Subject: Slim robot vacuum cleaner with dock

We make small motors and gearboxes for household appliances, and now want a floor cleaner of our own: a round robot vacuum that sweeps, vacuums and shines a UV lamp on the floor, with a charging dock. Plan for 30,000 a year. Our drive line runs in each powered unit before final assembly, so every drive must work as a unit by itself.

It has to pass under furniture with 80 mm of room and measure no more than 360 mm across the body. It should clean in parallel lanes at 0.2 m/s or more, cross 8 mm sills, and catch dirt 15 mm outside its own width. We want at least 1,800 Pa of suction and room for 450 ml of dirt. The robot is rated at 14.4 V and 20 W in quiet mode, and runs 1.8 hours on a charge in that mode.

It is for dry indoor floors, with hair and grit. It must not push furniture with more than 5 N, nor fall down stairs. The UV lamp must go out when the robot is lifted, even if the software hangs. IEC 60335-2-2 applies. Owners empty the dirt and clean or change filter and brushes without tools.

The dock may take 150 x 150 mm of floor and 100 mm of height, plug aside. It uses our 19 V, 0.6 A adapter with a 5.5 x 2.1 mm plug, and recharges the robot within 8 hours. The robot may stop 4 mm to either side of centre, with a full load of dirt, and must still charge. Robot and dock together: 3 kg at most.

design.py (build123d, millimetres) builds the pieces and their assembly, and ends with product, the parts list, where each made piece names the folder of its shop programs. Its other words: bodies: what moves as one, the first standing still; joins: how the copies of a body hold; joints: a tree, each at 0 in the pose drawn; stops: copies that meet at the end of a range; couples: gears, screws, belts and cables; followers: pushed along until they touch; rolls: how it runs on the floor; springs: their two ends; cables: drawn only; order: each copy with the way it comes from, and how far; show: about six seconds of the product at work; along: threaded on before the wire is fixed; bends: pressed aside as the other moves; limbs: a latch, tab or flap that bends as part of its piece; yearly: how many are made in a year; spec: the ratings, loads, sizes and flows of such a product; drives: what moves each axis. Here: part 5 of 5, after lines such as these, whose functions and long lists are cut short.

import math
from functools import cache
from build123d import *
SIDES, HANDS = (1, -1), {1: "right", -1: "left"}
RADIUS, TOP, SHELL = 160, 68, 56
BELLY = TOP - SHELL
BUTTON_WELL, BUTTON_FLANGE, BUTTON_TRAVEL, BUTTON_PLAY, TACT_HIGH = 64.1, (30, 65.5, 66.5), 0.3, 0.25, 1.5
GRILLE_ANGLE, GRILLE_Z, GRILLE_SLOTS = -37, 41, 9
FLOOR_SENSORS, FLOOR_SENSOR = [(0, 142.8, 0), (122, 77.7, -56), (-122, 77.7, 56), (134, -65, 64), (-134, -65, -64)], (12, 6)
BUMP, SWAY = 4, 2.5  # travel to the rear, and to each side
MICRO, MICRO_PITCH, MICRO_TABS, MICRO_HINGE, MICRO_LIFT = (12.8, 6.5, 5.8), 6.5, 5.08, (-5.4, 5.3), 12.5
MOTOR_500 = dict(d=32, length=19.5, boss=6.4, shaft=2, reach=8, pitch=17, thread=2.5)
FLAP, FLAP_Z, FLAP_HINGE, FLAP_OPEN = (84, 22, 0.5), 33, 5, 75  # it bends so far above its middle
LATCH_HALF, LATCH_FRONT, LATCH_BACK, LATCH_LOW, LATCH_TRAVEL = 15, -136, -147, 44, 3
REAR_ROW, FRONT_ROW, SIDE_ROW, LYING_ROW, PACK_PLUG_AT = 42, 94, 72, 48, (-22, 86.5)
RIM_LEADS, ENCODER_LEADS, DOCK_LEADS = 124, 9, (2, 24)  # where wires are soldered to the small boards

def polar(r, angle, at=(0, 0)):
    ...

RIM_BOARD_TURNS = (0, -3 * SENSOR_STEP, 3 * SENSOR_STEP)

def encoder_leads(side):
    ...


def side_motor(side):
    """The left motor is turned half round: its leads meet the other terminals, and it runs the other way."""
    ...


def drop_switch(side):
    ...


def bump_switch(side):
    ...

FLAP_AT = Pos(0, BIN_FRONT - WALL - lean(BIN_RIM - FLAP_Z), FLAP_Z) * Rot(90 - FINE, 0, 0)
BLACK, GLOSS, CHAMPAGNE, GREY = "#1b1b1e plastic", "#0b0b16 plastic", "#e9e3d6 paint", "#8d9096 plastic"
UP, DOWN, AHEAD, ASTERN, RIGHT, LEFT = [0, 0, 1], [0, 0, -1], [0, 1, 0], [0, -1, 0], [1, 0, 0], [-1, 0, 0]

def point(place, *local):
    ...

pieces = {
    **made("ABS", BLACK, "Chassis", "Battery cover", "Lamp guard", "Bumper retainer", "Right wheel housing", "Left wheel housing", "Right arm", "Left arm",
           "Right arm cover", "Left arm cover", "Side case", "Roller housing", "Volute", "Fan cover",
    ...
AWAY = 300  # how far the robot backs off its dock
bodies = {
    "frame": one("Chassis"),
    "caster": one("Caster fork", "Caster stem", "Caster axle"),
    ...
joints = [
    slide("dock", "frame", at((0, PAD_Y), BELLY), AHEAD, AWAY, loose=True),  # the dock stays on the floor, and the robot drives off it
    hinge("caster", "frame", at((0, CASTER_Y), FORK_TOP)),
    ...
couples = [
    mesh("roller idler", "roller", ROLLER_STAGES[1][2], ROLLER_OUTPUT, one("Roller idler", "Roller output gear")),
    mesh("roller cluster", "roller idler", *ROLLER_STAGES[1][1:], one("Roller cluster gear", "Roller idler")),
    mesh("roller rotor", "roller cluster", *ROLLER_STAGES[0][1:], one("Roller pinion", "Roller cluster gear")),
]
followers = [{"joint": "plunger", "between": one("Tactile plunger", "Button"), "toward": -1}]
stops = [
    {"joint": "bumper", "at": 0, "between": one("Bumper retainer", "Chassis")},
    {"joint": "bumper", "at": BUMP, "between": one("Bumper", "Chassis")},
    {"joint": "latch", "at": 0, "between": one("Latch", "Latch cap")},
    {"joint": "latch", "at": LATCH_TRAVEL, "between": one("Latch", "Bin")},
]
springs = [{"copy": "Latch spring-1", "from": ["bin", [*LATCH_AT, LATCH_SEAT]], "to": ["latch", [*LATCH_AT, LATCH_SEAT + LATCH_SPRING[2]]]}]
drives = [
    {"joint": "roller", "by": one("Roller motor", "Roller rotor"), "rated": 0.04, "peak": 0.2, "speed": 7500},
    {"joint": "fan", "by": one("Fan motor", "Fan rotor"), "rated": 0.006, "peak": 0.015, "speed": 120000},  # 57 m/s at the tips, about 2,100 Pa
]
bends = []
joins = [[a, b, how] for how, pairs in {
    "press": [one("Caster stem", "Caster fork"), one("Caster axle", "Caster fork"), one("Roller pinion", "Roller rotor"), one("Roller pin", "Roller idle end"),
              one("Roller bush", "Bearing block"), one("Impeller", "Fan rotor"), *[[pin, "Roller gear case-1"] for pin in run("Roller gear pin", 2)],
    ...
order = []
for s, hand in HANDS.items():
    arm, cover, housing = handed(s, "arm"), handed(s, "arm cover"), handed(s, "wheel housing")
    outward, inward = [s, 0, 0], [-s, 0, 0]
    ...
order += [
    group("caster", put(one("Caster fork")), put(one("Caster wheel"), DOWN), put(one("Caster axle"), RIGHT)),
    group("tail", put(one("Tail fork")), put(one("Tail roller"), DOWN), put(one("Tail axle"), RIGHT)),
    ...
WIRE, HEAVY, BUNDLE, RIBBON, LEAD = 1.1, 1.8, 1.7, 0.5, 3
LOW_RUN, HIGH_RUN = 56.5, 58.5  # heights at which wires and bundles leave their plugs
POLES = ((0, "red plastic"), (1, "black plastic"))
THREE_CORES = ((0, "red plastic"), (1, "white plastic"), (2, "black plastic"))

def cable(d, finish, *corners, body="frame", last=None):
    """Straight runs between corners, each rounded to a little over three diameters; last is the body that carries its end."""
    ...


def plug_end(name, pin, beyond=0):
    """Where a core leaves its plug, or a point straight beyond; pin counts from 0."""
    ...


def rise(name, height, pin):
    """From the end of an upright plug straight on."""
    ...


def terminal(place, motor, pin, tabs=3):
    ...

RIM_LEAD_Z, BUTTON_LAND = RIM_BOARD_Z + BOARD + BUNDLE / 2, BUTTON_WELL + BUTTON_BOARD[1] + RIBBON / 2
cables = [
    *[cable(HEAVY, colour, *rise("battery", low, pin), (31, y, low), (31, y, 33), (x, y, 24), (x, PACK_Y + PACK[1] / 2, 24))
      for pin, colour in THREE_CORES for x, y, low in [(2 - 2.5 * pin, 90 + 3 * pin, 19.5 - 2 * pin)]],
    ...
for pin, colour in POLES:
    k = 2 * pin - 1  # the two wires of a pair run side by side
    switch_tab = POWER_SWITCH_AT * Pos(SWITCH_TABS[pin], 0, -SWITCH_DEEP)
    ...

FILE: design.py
for s, hand in HANDS.items():
    floor_x, floor_y, _ = FLOOR_SENSORS[1]
    near, far = sorted((terminal(side_motor(s), MOTOR_500, pin) for pin, _ in POLES), key=lambda spot: spot[1])
    cables += [
        cable(WIRE, POLES[s > 0][1], *rise(f"{hand} brush", LOW_RUN - 1, int(s > 0)), (near[0], near[1], LOW_RUN - 1), near),
        cable(WIRE, POLES[s < 0][1], *rise(f"{hand} brush", LOW_RUN - 1, int(s < 0)), (s * 52, 99, LOW_RUN - 1), (s * 60, 107, far[2] - 1), (far[0], far[1], far[2] - 1)),
        *[cable(WIRE, colour, *rise(f"{hand} floor", LOW_RUN, pin), (s * 84, 67 + y, LOW_RUN), (s * 106, floor_y - 2 + y, 40), (s * floor_x, floor_y + y, 40), (s * floor_x, floor_y + y, BELLY + 13))
          for pin, colour in THREE_CORES for y in [1.4 * s * (pin - 1)]],
    ]
    for pin, colour in POLES:
        k = 2 * pin - 1
        drop = drop_switch(s) * Pos(k * MICRO_TABS, -5, MICRO[2] / 2)  # common and normally closed
        bump = bump_switch(s) * Pos((pin - 1) * MICRO_TABS, -5, MICRO[2] / 2)  # common and normally open
        x, y, _ = point(drop, 0, -5.5, 0)
        encoder = encoder_leads(s) * Pos(s * k, 0)
        rim = Rot(0, 0, s * RIM_BOARD_TURNS[1])
        across = (rim.inverse() * Pos(plug_end(f"{hand} sensors", 3.5 + 2 * k))).position.X
        loop = [point(rim, x, y, HIGH_RUN) for x, y in ((across, 68), (across + 11.5 * k, 68), (across + 11.5 * k, 106))]
        start, top = rise(f"{hand} drop", LOW_RUN, pin)
        cables += [
            cable(BUNDLE, GREY, *rise(f"{hand} wheel", HIGH_RUN, 2.5 + 1.5 * k), (s * 69, REAR_ROW + 2 + s * k, HIGH_RUN), point(encoder, 0, 0, 9), point(encoder), last=f"{hand} arm"),
            cable(BUNDLE, GREY, *rise(f"{hand} sensors", HIGH_RUN, 3.5 + 2 * k), *loop, point(rim, 4 * k, RIM_LEADS, RIM_LEAD_Z)),
            cable(WIRE, colour, start, top, (x - s * 1.5 * pin, top[1], LOW_RUN), (x - s * 1.5 * pin, y, LOW_RUN), (x - s * 1.5 * pin, *point(drop, 0, -5.5, 0)[1:]), point(drop)),
            cable(WIRE, colour, *rise(f"{hand} bump", LOW_RUN, pin), (s * 30 + 2 * pin - 1, 104, LOW_RUN), (s * 31 + 2 * pin - 1, 115 - 1.3 * pin, 44),
                  (*point(bump, 0, -6, 0)[:2], 44), point(bump, 0, -6, 0), point(bump)),
        ]

product = {
    "name": "Slim robot vacuum with charging dock",
    "yearly": 30000,
    "pieces": pieces, "bodies": bodies, "joins": joins, "joints": joints, "couples": couples, "followers": followers, "stops": stops,
    "springs": springs, "bends": bends, "drives": drives, "cables": cables, "order": order,
    "limbs": [{"name": "flap", "of": "Inlet flap-1", "box": [[-FLAP[0], -FLAP[1], -1], [FLAP[0], FLAP_HINGE, 2]], "at": point(FLAP_AT, 0, FLAP_HINGE, FLAP[2] / 2), "axis": LEFT, "range": [0, FLAP_OPEN]}],
    "rolls": {"along": AHEAD, "wheels": [["right wheel", "Tyre-1"], ["left wheel", "Tyre-2"], ["caster wheel", "Caster wheel-1"]]},
    "show": [
        {"move": {"button": BUTTON_TRAVEL}, "seconds": 0.3},
        {"move": {"button": 0}, "light": True, "seconds": 0.3},
        {"move": {"roll": -AWAY, "dock": AWAY, "caster": 180}, "seconds": 1.5},
        {"move": {"roll": -AWAY / 3, "dock": AWAY / 3, "caster": 360, "right brush": 1440, "left brush": 1440, "roller": 3600, "fan": 7200}, "seconds": 2.4, "steady": True},
        {"move": {"bumper": BUMP}, "seconds": 0.3},
        {"move": {"bumper": 0, "latch": LATCH_TRAVEL}, "seconds": 0.3},
        {"move": {"bin": 110}, "seconds": 1},
    ],
    "spec": {"grams": 2500, "volts": 14.4, "watts": 20, "run_hours": 1.8,  # the mass is an estimate: robot 2.3 kg, dock 0.2 kg; the quiet mode (40 W and 0.9 h at full power)
             "flows": [{"of": "air", "in": [10, -16, BELLY], "out": [*polar(RADIUS - 1, GRILLE_ANGLE), GRILLE_Z], "open": {"flap": FLAP_OPEN}}]},
}
